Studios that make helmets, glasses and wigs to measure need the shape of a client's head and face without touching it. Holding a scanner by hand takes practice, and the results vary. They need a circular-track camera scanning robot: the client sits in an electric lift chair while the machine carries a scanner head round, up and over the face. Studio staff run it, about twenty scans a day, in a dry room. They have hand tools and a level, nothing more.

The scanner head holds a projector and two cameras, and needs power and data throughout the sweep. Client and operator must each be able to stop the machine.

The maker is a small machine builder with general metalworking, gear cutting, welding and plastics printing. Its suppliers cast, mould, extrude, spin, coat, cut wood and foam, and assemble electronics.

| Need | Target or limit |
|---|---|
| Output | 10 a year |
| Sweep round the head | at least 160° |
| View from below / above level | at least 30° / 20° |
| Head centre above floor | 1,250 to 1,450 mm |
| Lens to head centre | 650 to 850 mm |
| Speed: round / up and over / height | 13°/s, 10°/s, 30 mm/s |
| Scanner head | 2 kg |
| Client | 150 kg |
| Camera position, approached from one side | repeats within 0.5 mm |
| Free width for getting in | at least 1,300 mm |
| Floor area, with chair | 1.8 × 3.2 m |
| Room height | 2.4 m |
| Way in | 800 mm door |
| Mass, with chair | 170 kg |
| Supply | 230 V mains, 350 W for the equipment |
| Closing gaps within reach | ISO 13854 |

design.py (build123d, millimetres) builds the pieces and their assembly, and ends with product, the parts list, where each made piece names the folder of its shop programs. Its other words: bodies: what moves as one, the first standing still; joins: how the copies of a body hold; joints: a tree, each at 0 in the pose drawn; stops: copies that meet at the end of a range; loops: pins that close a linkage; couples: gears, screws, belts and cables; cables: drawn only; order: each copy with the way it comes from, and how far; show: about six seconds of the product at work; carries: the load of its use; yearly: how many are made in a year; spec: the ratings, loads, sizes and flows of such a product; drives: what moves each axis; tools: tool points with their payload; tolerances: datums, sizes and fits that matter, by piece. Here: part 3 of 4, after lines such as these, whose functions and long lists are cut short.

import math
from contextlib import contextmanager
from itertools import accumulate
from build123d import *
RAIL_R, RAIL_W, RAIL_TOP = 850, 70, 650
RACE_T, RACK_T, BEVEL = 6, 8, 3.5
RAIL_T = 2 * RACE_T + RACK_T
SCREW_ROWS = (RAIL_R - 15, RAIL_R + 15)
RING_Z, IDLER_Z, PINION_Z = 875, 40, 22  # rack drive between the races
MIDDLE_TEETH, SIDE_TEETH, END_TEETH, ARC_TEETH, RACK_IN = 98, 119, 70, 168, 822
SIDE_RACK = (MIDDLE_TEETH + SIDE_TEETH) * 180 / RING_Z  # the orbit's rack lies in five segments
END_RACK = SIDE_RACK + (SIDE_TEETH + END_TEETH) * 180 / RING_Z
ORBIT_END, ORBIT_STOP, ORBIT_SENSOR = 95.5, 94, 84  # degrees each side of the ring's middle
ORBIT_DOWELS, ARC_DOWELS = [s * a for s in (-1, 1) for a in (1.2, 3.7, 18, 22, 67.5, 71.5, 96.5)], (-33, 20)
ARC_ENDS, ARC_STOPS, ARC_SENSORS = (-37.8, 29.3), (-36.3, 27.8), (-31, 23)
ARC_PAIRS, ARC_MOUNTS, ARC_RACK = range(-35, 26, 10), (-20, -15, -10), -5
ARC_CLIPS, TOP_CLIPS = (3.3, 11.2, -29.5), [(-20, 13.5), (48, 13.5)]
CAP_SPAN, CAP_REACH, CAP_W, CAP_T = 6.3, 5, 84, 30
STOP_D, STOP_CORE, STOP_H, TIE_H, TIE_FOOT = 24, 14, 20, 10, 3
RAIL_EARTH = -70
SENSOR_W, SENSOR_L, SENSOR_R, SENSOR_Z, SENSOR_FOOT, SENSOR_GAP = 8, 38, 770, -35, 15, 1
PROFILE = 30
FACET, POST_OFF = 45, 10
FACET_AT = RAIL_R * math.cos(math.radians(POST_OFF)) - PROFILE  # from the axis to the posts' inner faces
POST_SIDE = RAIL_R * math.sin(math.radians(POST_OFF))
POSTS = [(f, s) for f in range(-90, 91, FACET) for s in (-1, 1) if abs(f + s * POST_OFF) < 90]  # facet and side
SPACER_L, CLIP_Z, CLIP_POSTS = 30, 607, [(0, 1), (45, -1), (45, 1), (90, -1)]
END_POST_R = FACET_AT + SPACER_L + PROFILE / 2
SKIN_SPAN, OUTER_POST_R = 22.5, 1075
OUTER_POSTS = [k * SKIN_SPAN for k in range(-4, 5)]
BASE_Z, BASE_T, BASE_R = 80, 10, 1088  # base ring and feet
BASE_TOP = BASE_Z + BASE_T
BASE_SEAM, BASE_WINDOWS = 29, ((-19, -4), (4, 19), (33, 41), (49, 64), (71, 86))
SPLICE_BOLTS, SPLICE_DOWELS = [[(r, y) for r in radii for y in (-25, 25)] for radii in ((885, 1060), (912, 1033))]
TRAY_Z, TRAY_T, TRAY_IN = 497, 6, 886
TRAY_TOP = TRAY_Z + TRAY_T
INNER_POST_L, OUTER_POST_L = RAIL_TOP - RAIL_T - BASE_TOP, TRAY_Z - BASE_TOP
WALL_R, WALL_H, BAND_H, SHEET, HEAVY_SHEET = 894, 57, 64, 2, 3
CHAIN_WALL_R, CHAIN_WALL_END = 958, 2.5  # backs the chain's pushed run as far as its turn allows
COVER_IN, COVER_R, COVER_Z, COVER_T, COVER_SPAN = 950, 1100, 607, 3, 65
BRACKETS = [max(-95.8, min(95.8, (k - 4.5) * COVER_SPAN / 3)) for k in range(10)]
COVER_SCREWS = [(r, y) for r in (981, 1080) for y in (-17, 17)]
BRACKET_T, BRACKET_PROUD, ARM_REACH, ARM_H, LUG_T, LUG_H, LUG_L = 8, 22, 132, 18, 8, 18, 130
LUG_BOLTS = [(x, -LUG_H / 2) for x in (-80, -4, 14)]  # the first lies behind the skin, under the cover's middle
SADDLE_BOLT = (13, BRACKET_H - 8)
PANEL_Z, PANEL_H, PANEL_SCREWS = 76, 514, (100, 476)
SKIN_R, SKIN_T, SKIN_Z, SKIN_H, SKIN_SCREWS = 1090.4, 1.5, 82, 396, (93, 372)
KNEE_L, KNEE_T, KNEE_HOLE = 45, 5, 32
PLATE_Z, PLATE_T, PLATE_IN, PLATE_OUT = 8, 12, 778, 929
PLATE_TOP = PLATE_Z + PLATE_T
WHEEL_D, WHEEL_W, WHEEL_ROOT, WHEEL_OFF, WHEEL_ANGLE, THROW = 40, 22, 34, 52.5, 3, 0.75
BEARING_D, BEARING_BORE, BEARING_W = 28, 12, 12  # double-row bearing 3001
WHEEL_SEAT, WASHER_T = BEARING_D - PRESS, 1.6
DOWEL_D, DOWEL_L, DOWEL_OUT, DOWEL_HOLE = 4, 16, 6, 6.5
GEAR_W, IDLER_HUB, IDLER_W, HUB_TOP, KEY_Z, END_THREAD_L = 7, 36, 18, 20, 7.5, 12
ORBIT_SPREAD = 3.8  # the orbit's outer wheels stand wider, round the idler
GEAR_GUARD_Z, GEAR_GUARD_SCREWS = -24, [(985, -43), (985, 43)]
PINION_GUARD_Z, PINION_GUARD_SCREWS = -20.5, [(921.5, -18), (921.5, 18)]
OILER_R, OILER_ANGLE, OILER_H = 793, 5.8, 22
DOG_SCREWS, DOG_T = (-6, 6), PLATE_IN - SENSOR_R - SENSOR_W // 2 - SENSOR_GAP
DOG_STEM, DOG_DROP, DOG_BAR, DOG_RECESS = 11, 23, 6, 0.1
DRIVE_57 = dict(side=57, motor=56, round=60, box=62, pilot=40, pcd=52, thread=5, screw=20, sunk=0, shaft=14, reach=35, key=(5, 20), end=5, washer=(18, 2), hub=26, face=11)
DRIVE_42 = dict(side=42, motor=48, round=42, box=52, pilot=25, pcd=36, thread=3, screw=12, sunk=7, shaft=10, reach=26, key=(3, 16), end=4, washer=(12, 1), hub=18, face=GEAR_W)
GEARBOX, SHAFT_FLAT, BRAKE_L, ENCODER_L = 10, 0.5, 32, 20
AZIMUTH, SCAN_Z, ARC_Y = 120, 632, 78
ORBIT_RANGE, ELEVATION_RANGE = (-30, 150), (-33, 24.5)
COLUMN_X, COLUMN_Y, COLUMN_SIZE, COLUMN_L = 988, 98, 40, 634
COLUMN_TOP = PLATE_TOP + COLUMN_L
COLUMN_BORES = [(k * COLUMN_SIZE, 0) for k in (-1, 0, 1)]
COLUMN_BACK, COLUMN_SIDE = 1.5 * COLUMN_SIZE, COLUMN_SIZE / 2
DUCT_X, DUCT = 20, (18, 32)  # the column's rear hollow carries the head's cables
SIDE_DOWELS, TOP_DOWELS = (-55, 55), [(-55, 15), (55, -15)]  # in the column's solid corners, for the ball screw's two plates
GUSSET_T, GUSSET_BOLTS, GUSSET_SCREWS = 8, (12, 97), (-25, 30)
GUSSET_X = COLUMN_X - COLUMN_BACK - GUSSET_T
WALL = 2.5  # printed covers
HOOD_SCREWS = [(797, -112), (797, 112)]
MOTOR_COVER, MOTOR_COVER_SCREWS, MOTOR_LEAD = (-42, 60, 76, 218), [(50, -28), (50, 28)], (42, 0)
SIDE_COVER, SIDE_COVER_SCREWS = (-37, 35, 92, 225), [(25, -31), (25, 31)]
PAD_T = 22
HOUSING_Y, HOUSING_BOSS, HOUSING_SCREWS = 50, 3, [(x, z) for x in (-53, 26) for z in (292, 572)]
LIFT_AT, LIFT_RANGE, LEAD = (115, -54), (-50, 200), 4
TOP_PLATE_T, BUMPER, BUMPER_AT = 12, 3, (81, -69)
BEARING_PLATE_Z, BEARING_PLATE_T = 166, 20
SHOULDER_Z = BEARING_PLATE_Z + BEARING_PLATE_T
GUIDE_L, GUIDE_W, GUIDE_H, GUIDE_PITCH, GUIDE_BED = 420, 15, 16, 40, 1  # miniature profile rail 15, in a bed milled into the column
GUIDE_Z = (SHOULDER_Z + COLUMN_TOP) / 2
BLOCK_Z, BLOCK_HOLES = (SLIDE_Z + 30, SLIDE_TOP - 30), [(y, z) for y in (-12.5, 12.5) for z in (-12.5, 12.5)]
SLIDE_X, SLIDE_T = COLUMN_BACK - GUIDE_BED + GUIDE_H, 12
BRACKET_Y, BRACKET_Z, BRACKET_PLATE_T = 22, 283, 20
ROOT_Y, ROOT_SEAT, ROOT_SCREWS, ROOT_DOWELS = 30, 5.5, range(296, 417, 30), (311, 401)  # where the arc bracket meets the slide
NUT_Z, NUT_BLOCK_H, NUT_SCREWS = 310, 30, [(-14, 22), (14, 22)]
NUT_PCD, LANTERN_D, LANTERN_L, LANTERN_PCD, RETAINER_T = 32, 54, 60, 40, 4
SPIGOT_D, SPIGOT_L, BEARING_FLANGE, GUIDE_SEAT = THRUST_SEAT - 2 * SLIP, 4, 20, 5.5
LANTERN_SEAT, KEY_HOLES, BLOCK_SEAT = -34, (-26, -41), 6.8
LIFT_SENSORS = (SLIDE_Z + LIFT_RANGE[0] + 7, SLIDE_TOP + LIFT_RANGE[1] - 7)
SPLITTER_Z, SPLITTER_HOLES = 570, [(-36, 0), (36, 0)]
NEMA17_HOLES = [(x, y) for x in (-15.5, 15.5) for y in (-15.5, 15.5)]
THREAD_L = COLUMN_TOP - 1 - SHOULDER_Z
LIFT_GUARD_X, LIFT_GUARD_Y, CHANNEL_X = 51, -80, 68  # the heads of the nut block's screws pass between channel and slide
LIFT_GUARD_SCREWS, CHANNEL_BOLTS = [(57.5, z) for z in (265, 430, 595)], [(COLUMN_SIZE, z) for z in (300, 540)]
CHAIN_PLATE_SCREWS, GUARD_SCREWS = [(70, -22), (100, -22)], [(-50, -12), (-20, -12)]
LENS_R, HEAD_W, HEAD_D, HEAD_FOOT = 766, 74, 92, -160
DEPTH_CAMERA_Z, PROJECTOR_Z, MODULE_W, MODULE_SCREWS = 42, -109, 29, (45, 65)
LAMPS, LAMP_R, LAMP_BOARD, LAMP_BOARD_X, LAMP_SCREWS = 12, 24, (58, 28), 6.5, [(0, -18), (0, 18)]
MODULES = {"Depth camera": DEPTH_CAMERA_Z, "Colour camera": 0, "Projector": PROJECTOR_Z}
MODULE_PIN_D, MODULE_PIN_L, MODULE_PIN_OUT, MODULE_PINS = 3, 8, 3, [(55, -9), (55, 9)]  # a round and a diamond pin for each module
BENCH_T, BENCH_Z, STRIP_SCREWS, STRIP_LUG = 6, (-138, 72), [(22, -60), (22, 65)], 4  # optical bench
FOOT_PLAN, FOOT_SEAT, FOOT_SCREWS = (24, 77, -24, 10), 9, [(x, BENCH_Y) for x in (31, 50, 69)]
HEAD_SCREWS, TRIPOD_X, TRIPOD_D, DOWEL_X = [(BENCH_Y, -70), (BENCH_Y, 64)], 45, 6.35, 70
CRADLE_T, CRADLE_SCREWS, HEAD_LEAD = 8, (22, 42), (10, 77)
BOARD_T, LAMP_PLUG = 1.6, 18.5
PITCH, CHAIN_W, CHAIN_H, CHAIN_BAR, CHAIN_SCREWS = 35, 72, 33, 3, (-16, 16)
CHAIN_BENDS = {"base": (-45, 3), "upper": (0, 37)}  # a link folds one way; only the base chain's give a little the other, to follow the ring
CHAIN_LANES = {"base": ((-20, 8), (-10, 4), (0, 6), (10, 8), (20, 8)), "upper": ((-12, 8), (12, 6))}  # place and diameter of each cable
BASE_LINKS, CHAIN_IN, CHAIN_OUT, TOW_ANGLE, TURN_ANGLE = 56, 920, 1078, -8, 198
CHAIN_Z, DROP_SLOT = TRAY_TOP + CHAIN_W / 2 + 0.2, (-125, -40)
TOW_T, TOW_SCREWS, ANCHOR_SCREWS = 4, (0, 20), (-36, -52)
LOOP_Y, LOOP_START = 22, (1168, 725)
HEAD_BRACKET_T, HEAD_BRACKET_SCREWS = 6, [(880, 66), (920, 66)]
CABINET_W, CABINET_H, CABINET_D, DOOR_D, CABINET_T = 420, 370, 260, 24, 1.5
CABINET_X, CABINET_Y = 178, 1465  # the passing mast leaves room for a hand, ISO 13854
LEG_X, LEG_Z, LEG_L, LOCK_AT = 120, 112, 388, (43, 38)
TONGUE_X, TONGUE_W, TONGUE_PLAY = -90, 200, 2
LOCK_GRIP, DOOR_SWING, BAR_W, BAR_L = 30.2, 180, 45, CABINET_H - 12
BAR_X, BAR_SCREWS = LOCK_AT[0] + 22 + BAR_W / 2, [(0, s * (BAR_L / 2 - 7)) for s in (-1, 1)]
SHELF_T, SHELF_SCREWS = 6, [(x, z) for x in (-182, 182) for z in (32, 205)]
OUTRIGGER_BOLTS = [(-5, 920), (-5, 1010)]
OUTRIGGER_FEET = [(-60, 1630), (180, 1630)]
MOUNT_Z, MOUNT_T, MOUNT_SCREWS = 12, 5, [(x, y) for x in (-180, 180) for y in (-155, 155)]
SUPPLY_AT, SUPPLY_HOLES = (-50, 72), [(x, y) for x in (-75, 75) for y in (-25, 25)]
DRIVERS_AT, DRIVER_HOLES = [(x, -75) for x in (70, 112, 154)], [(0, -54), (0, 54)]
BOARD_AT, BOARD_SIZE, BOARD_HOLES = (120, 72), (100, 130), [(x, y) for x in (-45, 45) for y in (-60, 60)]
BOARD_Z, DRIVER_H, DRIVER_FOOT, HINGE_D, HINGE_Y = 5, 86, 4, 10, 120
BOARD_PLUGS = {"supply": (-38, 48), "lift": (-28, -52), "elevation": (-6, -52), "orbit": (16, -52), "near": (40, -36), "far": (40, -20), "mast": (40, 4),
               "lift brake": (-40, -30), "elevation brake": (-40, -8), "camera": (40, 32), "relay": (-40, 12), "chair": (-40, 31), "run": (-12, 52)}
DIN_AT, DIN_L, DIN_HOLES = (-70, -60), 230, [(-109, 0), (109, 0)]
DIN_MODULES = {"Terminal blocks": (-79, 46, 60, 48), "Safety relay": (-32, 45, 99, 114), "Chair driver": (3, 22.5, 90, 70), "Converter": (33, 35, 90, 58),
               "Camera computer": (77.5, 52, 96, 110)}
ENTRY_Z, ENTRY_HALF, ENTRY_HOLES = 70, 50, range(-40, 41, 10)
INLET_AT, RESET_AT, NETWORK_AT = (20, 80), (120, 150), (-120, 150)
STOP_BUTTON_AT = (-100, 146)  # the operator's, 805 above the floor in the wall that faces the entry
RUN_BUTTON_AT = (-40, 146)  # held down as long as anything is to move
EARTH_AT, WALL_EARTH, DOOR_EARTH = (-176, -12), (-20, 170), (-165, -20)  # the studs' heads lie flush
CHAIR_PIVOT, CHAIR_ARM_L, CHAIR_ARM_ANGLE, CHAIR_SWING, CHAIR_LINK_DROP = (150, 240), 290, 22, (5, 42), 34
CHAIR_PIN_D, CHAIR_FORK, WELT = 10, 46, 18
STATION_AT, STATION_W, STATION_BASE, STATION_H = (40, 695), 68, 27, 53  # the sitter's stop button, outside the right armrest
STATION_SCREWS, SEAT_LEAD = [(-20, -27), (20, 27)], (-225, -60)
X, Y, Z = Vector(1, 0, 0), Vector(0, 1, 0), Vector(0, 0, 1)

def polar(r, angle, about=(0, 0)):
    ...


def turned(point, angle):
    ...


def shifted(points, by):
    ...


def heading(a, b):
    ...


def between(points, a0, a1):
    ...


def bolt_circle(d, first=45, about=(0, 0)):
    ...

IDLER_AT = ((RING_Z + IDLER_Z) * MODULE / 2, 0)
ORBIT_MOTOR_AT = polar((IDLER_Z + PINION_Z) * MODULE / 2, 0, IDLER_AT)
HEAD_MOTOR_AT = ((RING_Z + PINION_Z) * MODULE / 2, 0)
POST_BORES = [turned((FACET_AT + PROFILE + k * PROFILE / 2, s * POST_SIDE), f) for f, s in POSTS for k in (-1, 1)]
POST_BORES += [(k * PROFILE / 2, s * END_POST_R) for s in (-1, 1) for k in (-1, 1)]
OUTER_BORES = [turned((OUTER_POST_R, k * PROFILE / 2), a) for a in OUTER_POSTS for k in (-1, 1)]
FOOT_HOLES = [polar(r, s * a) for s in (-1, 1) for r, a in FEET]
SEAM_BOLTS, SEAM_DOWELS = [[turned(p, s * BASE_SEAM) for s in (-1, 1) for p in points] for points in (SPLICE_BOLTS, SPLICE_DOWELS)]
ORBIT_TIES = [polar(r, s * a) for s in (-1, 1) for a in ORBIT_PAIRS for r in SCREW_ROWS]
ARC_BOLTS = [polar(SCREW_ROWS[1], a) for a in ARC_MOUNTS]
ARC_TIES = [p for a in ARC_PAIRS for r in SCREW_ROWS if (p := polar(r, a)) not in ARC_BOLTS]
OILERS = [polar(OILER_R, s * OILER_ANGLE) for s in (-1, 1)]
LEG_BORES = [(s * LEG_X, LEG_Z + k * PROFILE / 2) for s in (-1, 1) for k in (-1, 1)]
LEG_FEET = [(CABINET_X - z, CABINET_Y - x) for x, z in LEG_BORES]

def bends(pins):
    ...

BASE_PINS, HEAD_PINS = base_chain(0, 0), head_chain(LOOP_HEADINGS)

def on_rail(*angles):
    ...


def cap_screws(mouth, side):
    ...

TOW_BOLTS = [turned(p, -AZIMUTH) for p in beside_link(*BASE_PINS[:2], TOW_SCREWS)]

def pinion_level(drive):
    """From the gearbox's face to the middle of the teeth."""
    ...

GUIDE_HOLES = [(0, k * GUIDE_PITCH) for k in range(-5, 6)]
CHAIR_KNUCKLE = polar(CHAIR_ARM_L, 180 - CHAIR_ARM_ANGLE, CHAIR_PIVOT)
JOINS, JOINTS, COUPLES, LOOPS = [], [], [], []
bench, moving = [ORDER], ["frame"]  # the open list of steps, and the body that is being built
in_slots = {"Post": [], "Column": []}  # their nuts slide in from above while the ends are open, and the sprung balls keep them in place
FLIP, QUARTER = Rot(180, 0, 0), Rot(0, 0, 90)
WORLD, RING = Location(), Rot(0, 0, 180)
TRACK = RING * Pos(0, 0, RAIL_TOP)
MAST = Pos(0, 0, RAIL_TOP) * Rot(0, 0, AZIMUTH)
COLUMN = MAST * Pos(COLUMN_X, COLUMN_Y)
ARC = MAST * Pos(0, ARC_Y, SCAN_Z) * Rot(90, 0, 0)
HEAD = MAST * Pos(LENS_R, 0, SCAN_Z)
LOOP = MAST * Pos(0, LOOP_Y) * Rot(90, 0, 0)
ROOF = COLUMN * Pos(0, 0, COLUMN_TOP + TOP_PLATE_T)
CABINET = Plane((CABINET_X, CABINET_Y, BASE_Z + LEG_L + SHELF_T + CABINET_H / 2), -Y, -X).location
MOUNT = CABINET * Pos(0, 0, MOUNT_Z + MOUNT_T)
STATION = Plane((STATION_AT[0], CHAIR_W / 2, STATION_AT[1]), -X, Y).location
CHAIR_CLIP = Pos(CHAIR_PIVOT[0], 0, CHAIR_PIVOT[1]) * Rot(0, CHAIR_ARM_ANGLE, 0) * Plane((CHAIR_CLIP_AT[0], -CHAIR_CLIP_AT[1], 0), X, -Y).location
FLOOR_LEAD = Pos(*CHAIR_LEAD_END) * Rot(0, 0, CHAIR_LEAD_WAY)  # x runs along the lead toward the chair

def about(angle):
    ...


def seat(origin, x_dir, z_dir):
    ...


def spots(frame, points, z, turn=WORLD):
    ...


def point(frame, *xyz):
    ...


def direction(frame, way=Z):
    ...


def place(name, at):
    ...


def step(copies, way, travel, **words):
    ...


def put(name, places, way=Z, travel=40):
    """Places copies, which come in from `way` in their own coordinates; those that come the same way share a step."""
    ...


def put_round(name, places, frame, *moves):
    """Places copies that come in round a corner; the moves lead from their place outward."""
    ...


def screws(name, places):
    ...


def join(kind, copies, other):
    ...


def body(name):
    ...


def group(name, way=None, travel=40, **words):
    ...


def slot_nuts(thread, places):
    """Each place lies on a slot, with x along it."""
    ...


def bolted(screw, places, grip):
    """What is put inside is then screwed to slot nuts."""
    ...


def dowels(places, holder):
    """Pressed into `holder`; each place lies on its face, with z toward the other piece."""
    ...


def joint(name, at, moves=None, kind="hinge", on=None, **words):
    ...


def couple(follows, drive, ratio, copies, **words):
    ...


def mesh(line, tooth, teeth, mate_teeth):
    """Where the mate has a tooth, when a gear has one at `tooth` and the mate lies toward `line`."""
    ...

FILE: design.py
# ---------------------------------------------------------------- units that repeat
def fit_runner(name, piece, bush_name, at, way, phase=0):
    """A wheel or the idler, with bearing, circlip, bush and axle screw; `at` is its middle."""
    joint(name, at)
    with group(name, direction(at, way), 12):
        with body(name):
            runner = put(piece, at * about(phase))
            rings = [place("Wheel bearing outer", at * Pos(0, 0, -BEARING_W / 2))]
        rings.append(place("Wheel bearing inner", at * Pos(0, 0, -BEARING_W / 2)))
        step(rings, direction(at, -Z), 20)
        join("press", rings[0], runner)
        with body(name):
            join("snap", put("Circlip", at * Pos(0, 0, -BEARING_W / 2) * FLIP), runner)
        put(bush_name, at * Pos(0, 0, BEARING_W / 2))
    axle = at * Pos(0, 0, -BEARING_W / 2) * FLIP
    if bush_name == "Eccentric bush":
        put("Washer M8", axle * Pos(0, -THROW), Z, 10)
        axle *= Pos(0, -THROW, WASHER_T)
    screws("Button screw M8x35", axle)
    return runner


def fit_wheels(axis, track, race_copy, side, spread):
    """The outer pair stands on plain bushes; eccentric bushes set the inner pair against the rail."""
    for k, angle in enumerate((-spread, spread), 1):
        name = f"{axis} {'outer' if side > 0 else 'inner'} wheel {k}"
        at = track * about(angle) * Pos(RAIL_R + side * WHEEL_OFF, 0, -RAIL_T / 2)
        wheel = fit_runner(name, "Wheel", "Plain bush" if side > 0 else "Eccentric bush", at, -Z if side > 0 else -X)
        COUPLES.append({"follows": name, "drive": axis, "between": [wheel, race_copy], "friction": True, "crossed": side < 0})


def fit_dog(name, track):
    edge, rolled = track * seat((PLATE_IN, 0, PLATE_Z + PLATE_T / 2), -Y, -X), name == "Orbit dog"
    step([place(name, track * Pos(0, 0, PLATE_Z + PLATE_T / 2 - DOG_DROP) if rolled else edge)], direction(edge), 40)
    screws("Countersunk screw M3x10", spots(edge, [(x, 0) for x in DOG_SCREWS], DOG_T - DOG_RECESS * rolled))


def fit_rack(name, track, teeth, middle, pins, mirrored=False):
    """A rack with its dowels, laid on the lower race; the far side's segments are the near side's, turned over."""
    at = track * about(middle) * Pos(0, 0, -RAIL_T / 2) * (FLIP if mirrored else WORLD) * Pos(0, 0, -RACK_T / 2)
    pins = on_rail(*[a for a in pins if abs(a - middle) < teeth * 180 / RING_Z])
    with group("far " * mirrored + name.lower(), direction(track), 20):
        core = put(name, at)
        dowels(spots(track, pins, -RACE_T / 2 - DOWEL_OUT), core)


def place_motor(axis, at, drive, braked):
    label = axis.capitalize()
    parts = [place(label + " stator", at), place(label + " encoder", at * Pos(0, 0, drive["motor"] + BRAKE_L * braked))]
    if braked:
        parts.append(place(label + " brake", at * Pos(0, 0, drive["motor"])))
    with body(axis + " rotor"):
        parts.append(place(label + " rotor", at))
    joint(axis + " rotor", at)
    return parts


def fit_gear_motor(axis, pinion_name, plate_top, drive, socket, phase, braked):
    face = plate_top * Pos(0, 0, -drive["sunk"])
    label, output = axis.capitalize(), face * about(phase + 180)
    parts = [place(label + " gearbox", face), *place_motor(axis, face * Pos(0, 0, drive["box"]) * about(socket), drive, braked)]
    with body(axis + " pinion"):
        parts.append(place(label + " output shaft", output))
    step(parts, direction(face), 45)
    screws(f"Cap screw M{drive['thread']}x{drive['screw']}", spots(plate_top, bolt_circle(drive["pcd"]), -PLATE_T, FLIP))
    joint(axis + " pinion", face)
    couple(axis + " rotor", axis + " pinion", GEARBOX, parts[-2:], unit=True)
    with body(axis + " pinion"):
        at = output * Pos(0, 0, pinion_level(drive))
        put(label + " key", at * Pos(0, 0, KEY_Z), X, 8)
        wheel = put(pinion_name, at, -Z, 30)
        at *= Pos(0, 0, -drive["face"] / 2) * FLIP
        put(label + " end washer", at, Z, 10)
        screws(f"Button screw M{drive['end']}x12", at * Pos(0, 0, drive["washer"][1]))
    return wheel


def fit_rail_end(track, side, mouth, stop, sensor):
    at = track * Pos(*polar(RAIL_R, stop))
    step([place("Stop core", at), place("Stop sleeve", at)], direction(at), 40)
    screws("Button screw M6x40", at * Pos(0, 0, STOP_H))
    for hand, turn in ((side, WORLD), (-side, FLIP)):
        at = track * about(mouth) * Pos(0, 0, -RAIL_T / 2) * turn
        put("Left cap half" if hand > 0 else "Right cap half", at, Z, 12)
        screws("Countersunk screw M3x10", spots(at, cap_screws(0, hand), CAP_T / 2))
    at = track * about(sensor) * Pos(RAIL_R, 0, -RAIL_T)
    put("Sensor bracket", at, -Z, 10)
    screws("Button screw M3x8", spots(at, [(r - RAIL_R, 0) for r in SCREW_ROWS], -HEAVY_SHEET, FLIP))
    at *= seat((SENSOR_R - RAIL_R, HEAVY_SHEET - SENSOR_FOOT, SENSOR_Z + RAIL_T), Z, Y)
    put("Rail sensor", at, Z, 10)
    screws("Cap screw M3x16", at * Pos(0, 0, SENSOR_W))
    put("Locking nut M3", at * Pos(0, 0, -HEAVY_SHEET) * FLIP, Z, 10)


def fit_earth(at, screw=None, sheet=None):
    """A ring terminal and its toothed washer, under a screw or on a stud that is clinched into `sheet`."""
    if sheet:
        join("press", put("Earth stud M4x10", at * Pos(0, 0, -CABINET_T), -Z, 12), sheet)
    put("Earth lug", at, Z, 12)
    put("Toothed washer", at * Pos(0, 0, 1), Z, 12)
    put(screw or "Locking nut M4", at * Pos(0, 0, 1.5), Z, 12)


def link_places(frame, pins):
    return [frame * Pos(*a) * about(heading(a, b)) for a, b in zip(pins, pins[1:])]


def fit_chain_end(name, at, screw):
    put(name + " end link", at, Y, 10)
    put(screw, [at * seat((PITCH / 2, CHAIN_BAR - CHAIN_H / 2, z), X, Y) for z in CHAIN_SCREWS], Z, CHAIN_H)


def fit_chain(name, frame, pins, ends):
    """Lays the chain in, and clips it to the end links on the two bodies in `ends`."""
    links = link_places(frame, pins)
    owners = [ends[0], *[f"{name} link {k}" for k in range(1, len(links) - 1)], ends[1]]
    for k, (at, bent) in enumerate(zip(links[1:-1], bends(pins)), 1):
        with body(owners[k]):
            bench[-1].append({"put": [place("Chain link" if name == "base" else "Upper chain link", at)], "in_place": "threaded"})
        reach = [round(a - bent, 1) for a in CHAIN_BENDS[name]]  # the links' stops are left undrawn
        joint(f"{name} pin {k}", at, owners[k], on=owners[k - 1], limp=True, range=reach)
    LOOPS.append({"between": owners[-2:], "at": point(links[-1]), "axis": direction(frame)})


BASE_LINK_PLACES = link_places(Pos(0, 0, CHAIN_Z), BASE_PINS)
THIRDS = {-1: "Far", 0: "Middle", 1: "Near"}


# ---------------------------------------------------------------- base and rail
def build_sector(name, at, a0, a1):
    """On the bench, with its posts and feet."""
    inner = [about(f) * Pos(FACET_AT + PROFILE, s * POST_SIDE) for f, s in POSTS] + [Pos(0, s * END_POST_R) for s in (-1, 1)]
    outer = [about(a) * Pos(OUTER_POST_R, 0) * QUARTER for a in OUTER_POSTS]
    put(name, at)
    for post, places in (("Inner post", inner), ("Outer post", outer)):
        for foot in (p for p in places if between([tuple(p.position)], a0, a1)):
            put(post, RING * foot * Pos(0, 0, BASE_TOP))
            screws("Cap screw M6x20", spots(RING * foot, [(k * PROFILE / 2, 0) for k in (-1, 1)], BASE_Z, FLIP))
    put("Levelling foot", spots(RING, between(FOOT_HOLES, a0, a1), 0), -Z)
    put("Thin nut M12", spots(RING, between(FOOT_HOLES, a0, a1), BASE_TOP))


def build_frame():
    middle_bolts = between(SEAM_BOLTS, -BASE_SEAM, BASE_SEAM)
    with group("middle sector", [0, 0, 1]):
        build_sector("Base sector", RING * Pos(0, 0, BASE_Z), -BASE_SEAM, BASE_SEAM)
        for side in (-1, 1):
            seam = RING * about(side * BASE_SEAM)
            with group(THIRDS[side].lower() + " splice", [0, 0, -1], 90):
                plate = put("Splice plate", seam * Pos(0, 0, BASE_Z - BASE_T))
                dowels(spots(seam, SPLICE_DOWELS, BASE_Z), plate)
        screws("Cap screw M8x20", spots(RING, middle_bolts, BASE_TOP))
    with group("near sector", [0, 0, 1], 100):
        build_sector("End sector", RING * Pos(0, 0, BASE_Z), BASE_SEAM, ORBIT_END)
    with group("far sector", [0, 0, 1], 100):
        build_sector("End sector", RING * Pos(0, 0, BASE_TOP) * FLIP, -ORBIT_END, -BASE_SEAM)
        put("Outrigger", Pos(0, 0, BASE_Z - BASE_T), -Z)
        screws("Cap screw M8x20", spots(WORLD, OUTRIGGER_BOLTS, BASE_TOP))
        put("Cabinet leg", spots(WORLD, [(CABINET_X - LEG_Z, CABINET_Y + s * LEG_X) for s in (-1, 1)], BASE_Z))
        screws("Cap screw M6x20", spots(WORLD, LEG_FEET, BASE_Z - BASE_T, FLIP))
        put("Levelling foot", spots(WORLD, OUTRIGGER_FEET, 0), -Z)
        put("Thin nut M12", spots(WORLD, OUTRIGGER_FEET, BASE_Z))
    screws("Cap screw M8x20", spots(RING, [p for p in SEAM_BOLTS if p not in middle_bolts], BASE_TOP))
    step(in_slots["Post"], [0, 0, 1], INNER_POST_L)


def build_rail():
    for half in ("Far", "Near"):
        put(half + " lower race", TRACK * Pos(0, 0, -RAIL_T))
    fit_rack("Orbit rack", TRACK, MIDDLE_TEETH, 0, ORBIT_DOWELS)
    for side in (-1, 1):
        fit_rack("Side rack", TRACK, SIDE_TEETH, side * SIDE_RACK, ORBIT_DOWELS, side < 0)
        fit_rack("End rack", TRACK, END_TEETH, side * END_RACK, ORBIT_DOWELS, side < 0)
    for half in ("Far", "Near"):
        put(half + " upper race", TRACK * Pos(0, 0, -RACE_T))
    screws("Countersunk screw M6x20", spots(TRACK, ORBIT_TIES, 0))
    screws("Countersunk screw M6x30", spots(TRACK, POST_BORES, 0))
    fit_earth(TRACK * about(RAIL_EARTH) * Pos(RAIL_R, 0, -RAIL_T) * FLIP * QUARTER, "Button screw M4x6")
    for side in (-1, 1):
        fit_rail_end(TRACK, side, side * ORBIT_END, side * ORBIT_STOP, side * ORBIT_SENSOR)


def build_orbit_drive():
    face = MAST * Pos(*ORBIT_MOTOR_AT, PLATE_TOP)
    phase = mesh(0, 180 + 180 / RING_Z - AZIMUTH, RING_Z, IDLER_Z)
    idler = fit_runner("idler", "Idler gear", "Plain bush", MAST * Pos(*IDLER_AT, -RAIL_T / 2), X, phase)
    wheel = fit_gear_motor("orbit", "Orbit pinion", face, DRIVE_57, 0, mesh(0, phase, IDLER_Z, PINION_Z), False)
    couple("idler", "orbit", RING_Z / IDLER_Z, [idler, "Side rack-1"])
    couple("orbit pinion", "idler", -IDLER_Z / PINION_Z, [wheel, idler])
    put("Orbit motor cover", face, Z, 160)
    screws("Tapping screw 3.5x22", spots(face, MOTOR_COVER_SCREWS, -PLATE_T, FLIP))
    put("Gear guard", MAST, -Z)
    screws("Cap screw M4x40", spots(MAST, GEAR_GUARD_SCREWS, GEAR_GUARD_Z, FLIP))

def build_carriage():
    with group("carriage", path=[direction(MAST, 15 * X), [0, 0, 200]]):
        put("Carriage plate", MAST * Pos(0, 0, PLATE_Z))
        put("Column", COLUMN * Pos(0, 0, PLATE_TOP))
        screws("Cap screw M8x25", spots(COLUMN, COLUMN_BORES, PLATE_Z, FLIP))
        step(in_slots["Column"], [0, 0, 1], COLUMN_L)
        slots = [COLUMN * seat((-COLUMN_BACK, 0, PLATE_TOP + z), Z, -X) for z in GUSSET_BOLTS]
        with bolted("Button screw M6x20", slots, GUSSET_T + WASHER_T):
            put("Gusset", MAST * seat((GUSSET_X, 0, PLATE_TOP), Y, X), -Z)
            put("Washer M6", [at * Pos(0, 0, GUSSET_T) for at in slots], Z, 10)
        screws("Cap screw M4x20", spots(MAST, [(GUSSET_X + GUSSET_T / 2, y) for y in GUSSET_SCREWS], PLATE_Z, FLIP))
        put("Tow arm", BASE_LINK_PLACES[0] * Pos(PITCH / 2, 0), -Z)
        screws("Cap screw M4x16", spots(MAST, TOW_BOLTS, PLATE_TOP))
        fit_chain_end("Base", BASE_LINK_PLACES[0], "Button screw M4x8")
        fit_wheels("orbit", MAST, "Far upper race-1", 1, ORBIT_SPREAD)
        build_lift()
        build_orbit_drive()
    fit_wheels("orbit", MAST, "Far upper race-1", -1, WHEEL_ANGLE)
    put("Lubricator", [MAST * Pos(*p, PLATE_Z) * about(heading(p, polar(RAIL_R - WHEEL_OFF, s * WHEEL_ANGLE))) for p, s in zip(OILERS, (-1, 1))], -X, 10)
    screws("Cap screw M4x30", spots(MAST, OILERS, PLATE_Z - OILER_H, FLIP))
    fit_dog("Orbit dog", MAST)
    put("Carriage cover", MAST, Z, 140)
    screws("Tapping screw 3.5x22", spots(MAST, HOOD_SCREWS, PLATE_Z, FLIP))


# ---------------------------------------------------------------- lift
def build_lift():
    spindle = COLUMN * Pos(*LIFT_AT)
    under = spindle * Pos(0, 0, BEARING_PLATE_Z) * QUARTER
    guide = COLUMN * seat((COLUMN_BACK - GUIDE_BED, 0, GUIDE_Z), Y, X)
    slide = COLUMN * seat((SLIDE_X, 0, 0), Y, X)
    joint("lift", slide * Pos(0, BLOCK_Z[0], -10) * Rot(-90, 0, 0), "slide", "slide", range=list(LIFT_RANGE))
    with bolted("Cap screw M3x16", spots(guide, GUIDE_HOLES, GUIDE_BED, QUARTER), GUIDE_SEAT - GUIDE_BED):
        put("Guide rail", guide)
    with body("slide"):
        for z in BLOCK_Z:
            put("Guide block", slide * Pos(0, z, -GUIDE_H), Y, GUIDE_L)
        with group("slide plate", direction(slide)):
            plate = put("Slide plate", slide)
            dowels(spots(slide, [(ROOT_Y, z) for z in ROOT_DOWELS], 0, FLIP), plate)
        screws("Cap screw M3x10", spots(slide, [(y, z + at) for at in BLOCK_Z for y, z in BLOCK_HOLES], BLOCK_SEAT))
    side = COLUMN * seat((0, -COLUMN_SIDE, BEARING_PLATE_Z + BEARING_PLATE_T / 2), X, -Y)
    with bolted("Cap screw M6x30", spots(side, COLUMN_BORES, 0, QUARTER), BEARING_FLANGE):
        with group("lift drive", direction(COLUMN, -Y), 80):
            with body("lift rotor"):
                unit = [place("Ball screw", spindle * Pos(0, 0, SHOULDER_Z) * QUARTER)]
            with body("slide"):
                unit.append(place("Ball nut", spindle * Pos(0, 0, NUT_Z)))
                step(unit, [0, 0, 1], 10)
                put("Nut block", spindle * Pos(0, 0, NUT_Z), Z, THREAD_L)
                screws("Cap screw M4x20", spots(spindle, bolt_circle(NUT_PCD), NUT_Z - 10, FLIP))
            put("Bearing retainer", spindle * Pos(0, 0, SHOULDER_Z), -Z, 60)
            plate = put("Bearing plate", COLUMN * Pos(0, 0, BEARING_PLATE_Z), -Z, 60)
            dowels(spots(side, [(x, 0) for x in SIDE_DOWELS], 0, FLIP), plate)
            for z in (SHOULDER_Z - 8, SHOULDER_Z - 16):
                with body("lift rotor"):
                    inner = place("Thrust bearing inner", spindle * Pos(0, 0, z))
                step([inner, place("Thrust bearing outer", spindle * Pos(0, 0, z))], [0, 0, -1], 60)
            with body("lift rotor"):
                put("Screw spacer", spindle * Pos(0, 0, SHOULDER_Z - 21), -Z)
                for z in (SHOULDER_Z - 26, SHOULDER_Z - 31):  # jammed against each other
                    put("Thin nut M10x1", spindle * Pos(0, 0, z), -Z)
            with group("lift motor", [0, 0, -1], 45):
                put("Lantern", under)
                step(place_motor("lift", under * Pos(0, 0, -LANTERN_L) * FLIP, DRIVE_42, True), [0, 0, -1], 30)
                screws("Cap screw M3x30", spots(under, NEMA17_HOLES, LANTERN_SEAT))
                with body("lift rotor"):
                    put("Coupling", under * Pos(0, 0, sum(KEY_HOLES) / 2), Z, 60)
                    screws("Set screw M4x5", under * seat((2.5 - SHAFT_FLAT + 5, 0, KEY_HOLES[1]), Y, X))
            for angle in range(0, 360, 90):  # in from the side, under the nut block
                at = spindle * about(angle) * Pos(LANTERN_PCD / 2, 0, SHOULDER_Z + RETAINER_T)
                put_round("Countersunk screw M4x35", [at], at, 37 * Z, 150 * X)
            with body("lift rotor"):
                screws("Set screw M4x5", under * seat((4 - SHAFT_FLAT + 5, 0, KEY_HOLES[0]), Y, X))
    couple("lift rotor", "lift", -360 / LEAD, unit, unit=True)
    join("glue", put("Rubber pad", COLUMN * Pos(*BUMPER_AT, SHOULDER_Z) * FLIP, -Z, 10), "Bearing plate-1")
    with group("column top", [0, 0, 1]):
        plate = put("Top plate", COLUMN * Pos(0, 0, COLUMN_TOP))
        dowels(spots(COLUMN, TOP_DOWELS, COLUMN_TOP, FLIP), plate)
        join("press", put("Top bearing", spindle * Pos(0, 0, COLUMN_TOP + 1), -Z), plate)  # its inner ring turns with the screw
    screws("Countersunk screw M8x25", spots(ROOF, COLUMN_BORES, 0))
    join("glue", put("Rubber pad", COLUMN * Pos(*BUMPER_AT, COLUMN_TOP), -Z, 10), "Top plate-1")
    limits = [COLUMN * seat((COLUMN_SIZE, -COLUMN_SIDE, z), X, -Y) for z in LIFT_SENSORS]
    with bolted("Cap screw M3x16", [at * QUARTER for at in limits], SENSOR_W):
        put("Lift sensor", limits, Z, 10)
    box = COLUMN * seat((0, -COLUMN_SIDE, SPLITTER_Z), Z, -Y)
    with bolted("Cap screw M3x16", spots(box, SPLITTER_HOLES, 0), 8):
        put("Sensor splitter", box, Z, 10)


# ---------------------------------------------------------------- arc and head
def build_head():
    face, side = HEAD * seat((0, 0, 0), Y, X), HEAD * seat((0, -MODULE_W / 2, 0), X, -Y)
    with group("camera head", [0, 0, 1], 20):
        put("Head shell", HEAD)
        with group("optics", direction(HEAD, -X), HEAD_D + 5):
            plate = put("Optical bench", side)
            for name, z in MODULES.items():
                for pin, at in zip(("Module pin", "Diamond pin"), spots(side, shifted(MODULE_PINS, (0, z)), -MODULE_PIN_OUT)):
                    join("press", put(pin, at, -Z, 10), plate)
                put(name, HEAD * Pos(0, 0, z), Y, 20)
                screws("Button screw M3x10", spots(side, [(x, z) for x in MODULE_SCREWS], BENCH_T))
            with group("face", direction(HEAD, -X), 35):
                put("Front strip", HEAD)
                put("Lamp board", HEAD * seat((LAMP_BOARD_X + BOARD_T, 0, 0), -Y, -X), -Z)
                screws("Tapping screw 2.2x6.5", spots(face, LAMP_SCREWS, LAMP_BOARD_X + BOARD_T))
            screws("Button screw M3x10", spots(side, STRIP_SCREWS, -STRIP_LUG, FLIP))
        screws("Button screw M3x10", spots(face, HEAD_SCREWS, HEAD_D))
        put("Bench foot", HEAD * Pos(0, 0, HEAD_FOOT), -Z, 30)
        screws("Cap screw M3x20", spots(HEAD, FOOT_SCREWS, HEAD_FOOT + FOOT_SEAT, FLIP))
    put("Tripod screw", HEAD * Pos(TRIPOD_X, 0, HEAD_FOOT - CRADLE_T), -Z, 25)


def build_head_carriage():
    top, cradle = ARC * Pos(0, 0, PLATE_TOP), HEAD * Pos(0, 0, HEAD_FOOT - CRADLE_T)
    face = top * Pos(*HEAD_MOTOR_AT)
    with group("head carriage", path=[direction(ARC, 14 * X), direction(ARC, 200 * Z)]):
        put("Head plate", ARC * Pos(0, 0, PLATE_Z))
        wheel = fit_gear_motor("elevation", "Head pinion", face, DRIVE_42, 90, mesh(0, ARC_RACK + 180 / RING_Z, RING_Z, PINION_Z), True)
        put("Head chain bracket", top)
        screws("Cap screw M4x16", spots(top, HEAD_BRACKET_SCREWS, HEAD_BRACKET_T))
        put("Side cover", face, Z, 170)
        screws("Tapping screw 3.5x22", spots(face, SIDE_COVER_SCREWS, -PLATE_T, FLIP))
        fit_wheels("elevation", ARC, "Arc upper race-1", 1, WHEEL_ANGLE)
        put("Pinion guard", ARC, -Z)
        screws("Button screw M3x35", spots(ARC, PINION_GUARD_SCREWS, PINION_GUARD_Z, FLIP))
        put("Camera cradle", cradle, -Z)
        screws("Countersunk screw M5x16", spots(cradle, [(x, ARC_Y - PLATE_Z - PLATE_T / 2) for x in CRADLE_SCREWS], 0, FLIP))
        join("press", put("Dowel pin", cradle * Pos(DOWEL_X, 0)), "Camera cradle-1")
    fit_wheels("elevation", ARC, "Arc upper race-1", -1, WHEEL_ANGLE)
    fit_dog("Sensor dog", ARC)
    couple("elevation pinion", "elevation", RING_Z / PINION_Z, [wheel, "Arc rack-1"])


def build_arc():
    back = BRACKET_Y + BRACKET_PLATE_T
    put_round("Arc bracket", [COLUMN * seat((0, back, 0), X, -Y)], COLUMN, -10 * X, 60 * Y)
    screws("Cap screw M6x20", [COLUMN * seat((SLIDE_X + ROOT_SEAT, ROOT_Y, z), Y, X) for z in ROOT_SCREWS])
    screws("Cap screw M5x20", [COLUMN * seat((SLIDE_X, LIFT_AT[1] + y, NUT_Z + z), Y, -X) for y, z in NUT_SCREWS])
    put("Arc pad", ARC * Pos(0, 0, -RAIL_T - PAD_T), Z, 20)
    joint("elevation", ARC, "head", range=list(ELEVATION_RANGE))
    with group("arc", direction(ARC, -X), 100):
        put("Arc lower race", ARC * Pos(0, 0, -RAIL_T))
        fit_rack("Arc rack", ARC, ARC_TEETH, ARC_RACK, ARC_DOWELS)
        put("Arc upper race", ARC * Pos(0, 0, -RACE_T))
        screws("Countersunk screw M6x20", spots(ARC, ARC_TIES, 0))
        with body("head"):
            build_head_carriage()
    screws("Countersunk screw M6x60", spots(ARC, ARC_BOLTS, 0))
    with body("head"):
        build_head()
    for side, mouth, stop, sensor in zip((-1, 1), ARC_ENDS, ARC_STOPS, ARC_SENSORS):
        fit_rail_end(ARC, side, mouth, stop, sensor)
    clips = [ARC * about(a) * seat((RAIL_R, 0, -RAIL_T), Y, -Z) for a in ARC_CLIPS]
    put("Tie mount", clips, Z, 20)
    screws("Button screw M5x8", [at * Pos(0, 0, TIE_FOOT) for at in clips])
    put("Column housing", COLUMN, Y, 60)
    screws("Cap screw M4x12", [COLUMN * seat((x, back + HOUSING_BOSS, z), X, Y) for x, z in HOUSING_SCREWS])


def close_mast():
    with bolted("Button screw M5x12", [COLUMN * seat((x, -COLUMN_SIDE, z), Z, -Y) for x, z in CHANNEL_BOLTS], SHEET):
        put_round("Guard channel", [COLUMN], COLUMN, -15 * Y, 20 * Z, -60 * Y)
    put("Screw guard", COLUMN, X, 110)
    lip = COLUMN * seat((0, LIFT_GUARD_Y, 0), X, -Y)
    screws("Button screw M4x10", spots(lip, LIFT_GUARD_SCREWS, SHEET))
    put_round("Locking nut M4", spots(lip, LIFT_GUARD_SCREWS, -SHEET, FLIP), COLUMN, 10 * Y, -20 * X, -60 * Y)
    for name, points in (("Chain plate", CHAIN_PLATE_SCREWS), ("Cable guard", GUARD_SCREWS)):
        put(name, ROOF)
        screws("Button screw M4x10", spots(ROOF, points, HEAVY_SHEET))
    put("Tie mount", spots(ROOF, TOP_CLIPS, 0))
    screws("Button screw M5x10", spots(ROOF, TOP_CLIPS, TIE_FOOT))
    first, *_, last = link_places(LOOP, HEAD_PINS)
    fit_chain_end("Upper", first, "Button screw M4x12")
    put("Locking nut M4", [first * seat((PITCH / 2, -CHAIN_H / 2 - HEAVY_SHEET, z), X, -Y) for z in CHAIN_SCREWS], Z, 10)
    with body("head"):
        fit_chain_end("Upper", last, "Tapping screw 3.5x13")
    fit_chain("upper", LOOP, HEAD_PINS, ("carriage", "head"))


# ---------------------------------------------------------------- tray, covers and panels
def post_face(facet, side, z):
    return RING * about(facet) * seat((FACET_AT + 2 * PROFILE, side * POST_SIDE, z), Z, X)


FAR_CLIP = post_face(-2 * FACET, 1, CLIP_Z) * Pos(0, 0, -2 * PROFILE) * FLIP  # on the post's inner face


def bracket_place(angle):
    return RING * about(angle) * seat((COVER_R, 0, TRAY_Z), X, -Y)


def build_tray():
    for k, third in THIRDS.items():
        middle = RING * about(k * COVER_SPAN) * Pos(0, 0, TRAY_TOP)
        faces = [post_face(f, s, TRAY_Z - KNEE_HOLE) for f, s in POSTS if round((f + s * POST_OFF) / COVER_SPAN) == k]
        knees = [at * seat((KNEE_HOLE, 0, 0), Z, X) for at in faces]
        with bolted("Cap screw M6x12", faces, KNEE_T), group(third.lower() + " tray", path=[[0, 0, 50], direction(middle, 400 * X)]):
            floor = put(third + " tray floor", RING * Pos(0, 0, TRAY_Z))
            lugs = [bracket_place(a) * Pos(0, 0, -BRACKET_T / 2 - LUG_T) for a in BRACKETS if round((a + 1) / COVER_SPAN) == k]
            if k < 1:
                span = COVER_SPAN if k else COVER_SPAN / 2 + CHAIN_WALL_END
                join("weld", put(third + " chain wall", middle * about((span - COVER_SPAN) / 2)), floor)
            join("weld", [put("Tray wall", middle), put("Tray band", middle), *put("Tray lug", lugs, -Y)], floor)
            put("Corner bracket", knees, -Z)
            screws("Countersunk screw M6x20", [at * Pos(KNEE_HOLE, 0, TRAY_T) for at in knees])
            put("Locking nut M6", [at * Pos(KNEE_HOLE, 0, -KNEE_T) * FLIP for at in knees], Z, 12)
    screws("Countersunk screw M6x16", spots(RING, OUTER_BORES, TRAY_TOP))
    clips = [post_face(f, s, CLIP_Z) for f, s in CLIP_POSTS] + [FAR_CLIP]
    with bolted("Button screw M5x10", clips, TIE_FOOT):
        put("Tie mount", [at * QUARTER for at in clips])
    anchor = BASE_LINK_PLACES[-1] * Pos(PITCH / 2, 0)
    with group("chain anchor", [0, 0, 1], 80):
        put("Chain anchor", anchor)
        fit_chain_end("Base", BASE_LINK_PLACES[-1], "Button screw M4x8")
    screws("Button screw M4x10", spots(anchor, [(0, y) for y in ANCHOR_SCREWS], TRAY_TOP + TOW_T - CHAIN_Z))


def close_base():
    fit_chain("base", Pos(0, 0, CHAIN_Z), BASE_PINS, ("carriage", "frame"))
    for k, angle in enumerate(BRACKETS):
        at = bracket_place(angle)
        with group(f"cover bracket {k + 1}", direction(at, X), 160):
            put("Cover bracket", at)
            put("Cover saddle", RING * about(angle) * Pos(COVER_R, 0, COVER_Z), -X, 160)
            screws("Button screw M5x12", spots(at, [SADDLE_BOLT], -8, FLIP))
        screws("Cap screw M5x16", spots(at, LUG_BOLTS, -BRACKET_T / 2 - LUG_T, FLIP))
    for k, third in THIRDS.items():
        put(third + " top cover", RING * Pos(0, 0, COVER_Z), Vector(*polar(1, k * COVER_SPAN)), 400)
    screws("Cover screw 3x12", spots(RING, [turned(p, a) for a in BRACKETS for p in COVER_SCREWS], COVER_Z + COVER_T))
    for facet in range(-90, 91, FACET):
        hand, ring = -1 if facet < 0 else 1, RING * about(facet)
        slots = [ring * seat((FACET_AT, s * POST_SIDE, PANEL_Z + z), Z, -X) for f, s in POSTS if f == facet for z in PANEL_SCREWS]
        at = ring * seat((FACET_AT - SHEET / 2, 0, PANEL_Z), hand * Y, hand * X)
        with bolted("Button screw M5x10", slots, SHEET):
            if abs(facet) < 90:
                put("Inner panel", at, -hand * Z, 2)
                continue
            slots = [ring * seat((FACET_AT + SPACER_L, -hand * PROFILE / 2, PANEL_Z + z), Z, -X) for z in PANEL_SCREWS]
            slot_nuts("M5", slots)
            put("Panel spacer", slots)
            put("End panel", at, -hand * Z, 2)
            screws("Button screw M5x10", [at * Pos(0, 0, SPACER_L + SHEET) for at in slots])
        slots = [ring * seat((x, hand * PROFILE, SKIN_Z + z), Z, hand * Y) for x in (END_POST_R, OUTER_POST_R) for z in SKIN_SCREWS]
        with bolted("Button screw M5x10", slots, SHEET):
            put("End plate", ring * seat((0, hand * (PROFILE + SHEET / 2), SKIN_Z), X, -Y), -hand * Z, 50)
    for a in OUTER_POSTS[:-1]:
        slots = [RING * about(a + k * SKIN_SPAN) * seat((OUTER_POST_R + PROFILE / 2, (0.5 - k) * PROFILE, SKIN_Z + z), Z, X) for k in (0, 1) for z in SKIN_SCREWS]
        with bolted("Button screw M5x10", slots, SKIN_T + 0.33):
            put("Outer skin", RING * about(a + SKIN_SPAN / 2) * Pos(0, 0, SKIN_Z), X)


# ---------------------------------------------------------------- cabinet and chair
def fit_panel_part(name, at):
    put(name, at, Z, 50)
    put("Button nut", at * Pos(0, 0, -CABINET_T) * FLIP, Z, 50)


def build_cabinet():
    shelf = CABINET * seat((0, -CABINET_H / 2, 0), X, -Y)
    put("Cabinet shelf", shelf, -Z)
    screws("Countersunk screw M6x16", spots(shelf, LEG_BORES, 0, FLIP))
    with group("cabinet", [0, 0, 1]):
        box = put("Cabinet", CABINET)
        hinges = spots(CABINET, [(-(CABINET_W + HINGE_D) / 2, y) for y in (-HINGE_Y, HINGE_Y)], CABINET_D - DOOR_D - 0.5)
        join("weld", put("Hinge pin half", hinges, -X), box)
        bar = CABINET * Pos(BAR_X, 0, CABINET_D - LOCK_GRIP)
        join("weld", put("Bar tab", [bar * about(a) for a in (0, 180)], -Y), box)
        fit_earth(CABINET * seat((CABINET_T - CABINET_W / 2, *WALL_EARTH), -Y, X), sheet=box)
        join("press", put("Standoff M4x12", spots(CABINET, MOUNT_SCREWS, 0), -Z), box)
        fit_panel_part("Stop button", CABINET * Pos(*STOP_BUTTON_AT) * FLIP)
        fit_panel_part("Run button", CABINET * Pos(*RUN_BUTTON_AT) * FLIP)
        with group("electrics", direction(CABINET), CABINET_D):
            plate = put("Mounting plate", CABINET * Pos(0, 0, MOUNT_Z))
            join("press", put("Standoff M3x10", spots(MOUNT, shifted(BOARD_HOLES, BOARD_AT), -MOUNT_T), -Z), plate)
            put("Controller board", MOUNT * Pos(*BOARD_AT, BOARD_Z))
            screws("Button screw M3x8", spots(MOUNT, shifted(BOARD_HOLES, BOARD_AT), BOARD_Z + BOARD_T))
            put("Power supply", MOUNT * Pos(*SUPPLY_AT))
            screws("Button screw M4x8", spots(MOUNT, shifted(SUPPLY_HOLES, SUPPLY_AT), -MOUNT_T, FLIP))
            put("Stepper driver", spots(MOUNT, DRIVERS_AT, 0))
            screws("Button screw M4x10", spots(MOUNT, [p for at in DRIVERS_AT for p in shifted(DRIVER_HOLES, at)], DRIVER_FOOT))
            rail = put("Top hat rail", MOUNT * Pos(*DIN_AT))
            screws("Button screw M4x6", spots(MOUNT, shifted(DIN_HOLES, DIN_AT), 1))
            fit_earth(MOUNT * Pos(*EARTH_AT), "Button screw M4x8")
            for name, (x, *_) in DIN_MODULES.items():
                join("snap", put(name, MOUNT * Pos(DIN_AT[0] + x, DIN_AT[1])), rail)
        screws("Button screw M4x12", spots(MOUNT, MOUNT_SCREWS, 0))
        join("snap", put("Entry plate", CABINET * seat((0, -CABINET_H / 2, ENTRY_Z), X, Y), -Z), box)
        join("snap", put("Mains inlet", CABINET * seat((-CABINET_W / 2, *INLET_AT), Y, -X)), box)
        for name, where in (("Reset button", RESET_AT), ("Network socket", NETWORK_AT)):
            fit_panel_part(name, CABINET * seat((-CABINET_W / 2, *where), Y, -X))
    screws("Button screw M5x8", spots(shelf, SHELF_SCREWS, -CABINET_T, FLIP))
    put("Lock bar", bar)
    screws("Button screw M4x12", spots(bar, BAR_SCREWS, HEAVY_SHEET))
    put_round("Locking nut M4", spots(bar, BAR_SCREWS, -SHEET, FLIP), bar, -10 * Z, -40 * X, 80 * Z)
    lock = CABINET * Pos(*LOCK_AT, CABINET_D)
    pivot = hinges[0] * Rot(90, 0, 0)
    joint("door", pivot, range=[0, DOOR_SWING], lifts_off=True)  # only while it stands open
    joint("lock", lock, on="door", range=[0, 90], holds_by=["Cam lock-1", "Lock cam-1"])  # open at 0, locked at 90
    with body("door"), group("door", turn={"at": point(pivot), "axis": direction(pivot), "angle": 90}, path=[[0, 0, 16], [-60, 0, 0]]):
        door = put("Cabinet door", CABINET * Pos(0, 0, CABINET_D) * Rot(0, 180, 0))
        join("weld", put("Hinge sleeve half", hinges, -X), door)
        join("weld", put("Door tongue", CABINET * Pos(TONGUE_X, 0, CABINET_D - CABINET_T), -Z), door)
        fit_earth(CABINET * seat((*DOOR_EARTH, CABINET_D - CABINET_T), -Y, -Z), sheet=door)
        put("Cam lock", lock)
        put("Lock nut", lock * Pos(0, 0, -CABINET_T) * FLIP)
        with body("lock"):
            put("Lock cam", lock * Pos(0, 0, -LOCK_GRIP) * about(180), -Z)


def build_chair():
    def pin(about_point, drop):
        return Pos(about_point[0], 0, about_point[1] - drop)

    across, slope = Rot(-90, 0, 0), Rot(0, CHAIR_ARM_ANGLE, 0)
    parts = [place("Chair base", WORLD)]
    for name, drop in (("arm", 0), ("link", CHAIR_LINK_DROP)):
        with body("chair " + name):
            parts.append(place("Chair " + name, pin(CHAIR_PIVOT, drop) * slope))
    with body("chair seat"):
        parts += [place("Chair carrier", pin(CHAIR_KNUCKLE, 0)), *[place(name, WORLD) for name in ("Chair seat", "Chair back", "Foot tube")]]
        parts += [place("Chair pivot head", pin(CHAIR_KNUCKLE, 0) * Rot(a, 0, 0) * Pos(0, 0, CHAIR_FORK)) for a in (-90, 90)]
    step(parts, [1, 0, 0], 1000)
    with body("chair seat"):
        put("Stop station base", STATION)
        screws("Tapping screw 3.5x22", spots(STATION, STATION_SCREWS, WALL))
        step([place("Stop station lid", STATION), place("Stop station head", STATION * Pos(0, 0, STATION_H))], direction(STATION), 50)
    with body("chair arm"):
        put("Tie mount", CHAIR_CLIP)
        put_round("Button screw M5x10", [CHAIR_CLIP * Pos(0, 0, TIE_FOOT)], WORLD, -400 * Y, 500 * Z)  # in from beside the chair
    join("glue", put("Floor cover", FLOOR_LEAD), "Chair base-1")  # and its underside sticks to the floor
    joint("chair lift", pin(CHAIR_PIVOT, 0) * across, "chair arm", range=[a - CHAIR_ARM_ANGLE for a in CHAIR_SWING])
    joint("chair link", pin(CHAIR_PIVOT, CHAIR_LINK_DROP) * across)
    joint("chair seat", pin(CHAIR_KNUCKLE, 0) * across, on="chair arm")
    LOOPS.append({"between": ["chair link", "chair seat"], "at": point(pin(CHAIR_KNUCKLE, CHAIR_LINK_DROP)), "axis": [0, 1, 0]})


build_frame()
build_tray()
build_rail()
joint("orbit", MAST, "carriage", range=list(ORBIT_RANGE))
with body("carriage"):
    build_carriage()
    with body("slide"):
        build_arc()
    close_mast()
close_base()
build_cabinet()
build_chair()


# ======================================================================== cables
CABLES, UNDER_PLATE, HOOK_LANES = [], GEAR_GUARD_Z - 4.3, (915.5, 894, 899.5, 907, 924)
GREY_SHEATH, BLACK_SHEATH, EARTH_SHEATH = "light grey rubber", "black rubber", "green plastic"
BOARD_TOP, DRIVER_TOP, SUPPLY_TOP = MOUNT_Z + MOUNT_T + BOARD_Z + BOARD_T, MOUNT_Z + MOUNT_T + DRIVER_H, MOUNT_Z + MOUNT_T + 16


def via(owner, frame, *points):
    return [(owner, Vector(point(frame, *p))) for p in points]


def cable(d, finish, *runs):
    """A cable through the runs' points, its corners rounded to four diameters."""
    stations, through = [station for run in runs for station in run], []
    legs = [b[1] - a[1] for a, b in zip(stations, stations[1:])]
    legs[0], legs[-1] = 1.9 * legs[0], 1.9 * legs[-1]  # an end leg serves one corner only
    for (owner, at), before, after in zip(stations, legs[:1] + legs, legs + legs[-1:]):
        a, b, bend = before.normalized(), after.normalized(), before.get_angle(after)
        reach = min(4 * d * math.tan(math.radians(bend / 2)), 0.49 * before.length, 0.49 * after.length)
        for p, way in [(at, (a + b).normalized())] if bend < 35 else [(at - a * reach, a), (at + b * reach, b)]:
            through.append([owner, [round(v, 2) for v in p], [round(v, 3) for v in way]])
    CABLES.append({"d": d, "finish": finish, "through": through})


def plug(name):
    return (*shifted([BOARD_PLUGS[name]], BOARD_AT)[0], BOARD_TOP)


def driver_terminal(k, y):
    return (DRIVERS_AT[k][0], DRIVERS_AT[k][1] + y, DRIVER_TOP)


def module_terminal(name, x, y):
    return (DIN_AT[0] + DIN_MODULES[name][0] + x, DIN_AT[1] + y, MOUNT_Z + MOUNT_T + DIN_MODULES[name][3])


def supply_terminal(k):
    return (SUPPLY_AT[0] - 99, SUPPLY_AT[1] + 10 * (k - 4), SUPPLY_TOP)


def from_cabinet(lane, terminal, height, angle):
    """Out through the entry plate, up through a window of the base ring, and along the ring to `angle`."""
    x, r, floor = ENTRY_HOLES[lane], 929.5 + 8.2 * lane, -CABINET_H / 2
    inside = [terminal, (*terminal[:2], height), (x, floor + 32, height), (x, floor + 32, ENTRY_Z), (x, floor - SHELF_T - LEG_L - 60, ENTRY_Z)]
    ring = [(*polar(r, -84), 20), (*polar(r, -79), BASE_TOP + 22), *[(*polar(r, a), BASE_TOP + 5) for a in range(-68, round(angle) - 4, 8)], (*polar(r, angle), BASE_TOP + 5)]
    return via("frame", CABINET, *inside) + via("frame", RING, *ring)


def along_chain(name, frame, pins, ends, lane):
    links = link_places(frame, pins)
    owners = [ends[0], *[f"{name} link {k}" for k in range(1, len(links) - 1)], ends[1]]
    return [station for owner, at in zip(owners, links) for station in via(owner, at, (PITCH / 2, 0, lane))]


def to_carriage(k, terminal, height, goal):
    """One of the five cables of the base chain. It turns back in the slot, and ends under the carriage plate, below `goal`."""
    lane, y, r = CHAIN_LANES["base"][k][0], DROP_SLOT[1] - 18 - 12 * k, HOOK_LANES[k]
    x, side = polar(CHAIN_IN, TOW_ANGLE - 4.8 + 0.6 * k)
    rise = [(CHAIN_OUT - 50, y, 250), (CHAIN_OUT, y, 400), (CHAIN_OUT, y, TRAY_Z - 30), (CHAIN_OUT, y, CHAIN_Z + lane)]
    turn = [(x, side, CHAIN_Z - RAIL_TOP + lane), (r - 12, side, UNDER_PLATE), (r, -105, UNDER_PLATE), (r, goal[1], UNDER_PLATE), (*goal, UNDER_PLATE)]
    chain = along_chain("base", Pos(0, 0, CHAIN_Z), BASE_PINS, ("carriage", "frame"), lane)
    return from_cabinet(k + 4, terminal, height, -8) + via("frame", RING, *rise) + chain[::-1] + via("carriage", MAST, *turn)


def up_the_column(k, terminal, height, y, z):
    return to_carriage(k, terminal, height, (COLUMN_X + DUCT_X, COLUMN_Y + y)) + via("carriage", COLUMN, (DUCT_X, y, z))


def to_head(k, x, y, z):
    lane = CHAIN_LANES["upper"][k][0]
    run = [(x, y, z), (x, LOOP_Y - COLUMN_Y - lane, z), (LOOP_START[0] - COLUMN_X, LOOP_Y - COLUMN_Y - lane, z - 10)]
    return via("carriage", COLUMN, *run) + along_chain("upper", LOOP, HEAD_PINS, ("carriage", "head"), lane)


def from_sensor(owner, track, angle):
    y = HEAVY_SHEET - SENSOR_FOOT + SENSOR_W / 2
    return via(owner, track * about(angle), (SENSOR_R, y, SENSOR_Z - 5), (SENSOR_R, y, SENSOR_Z - 23))
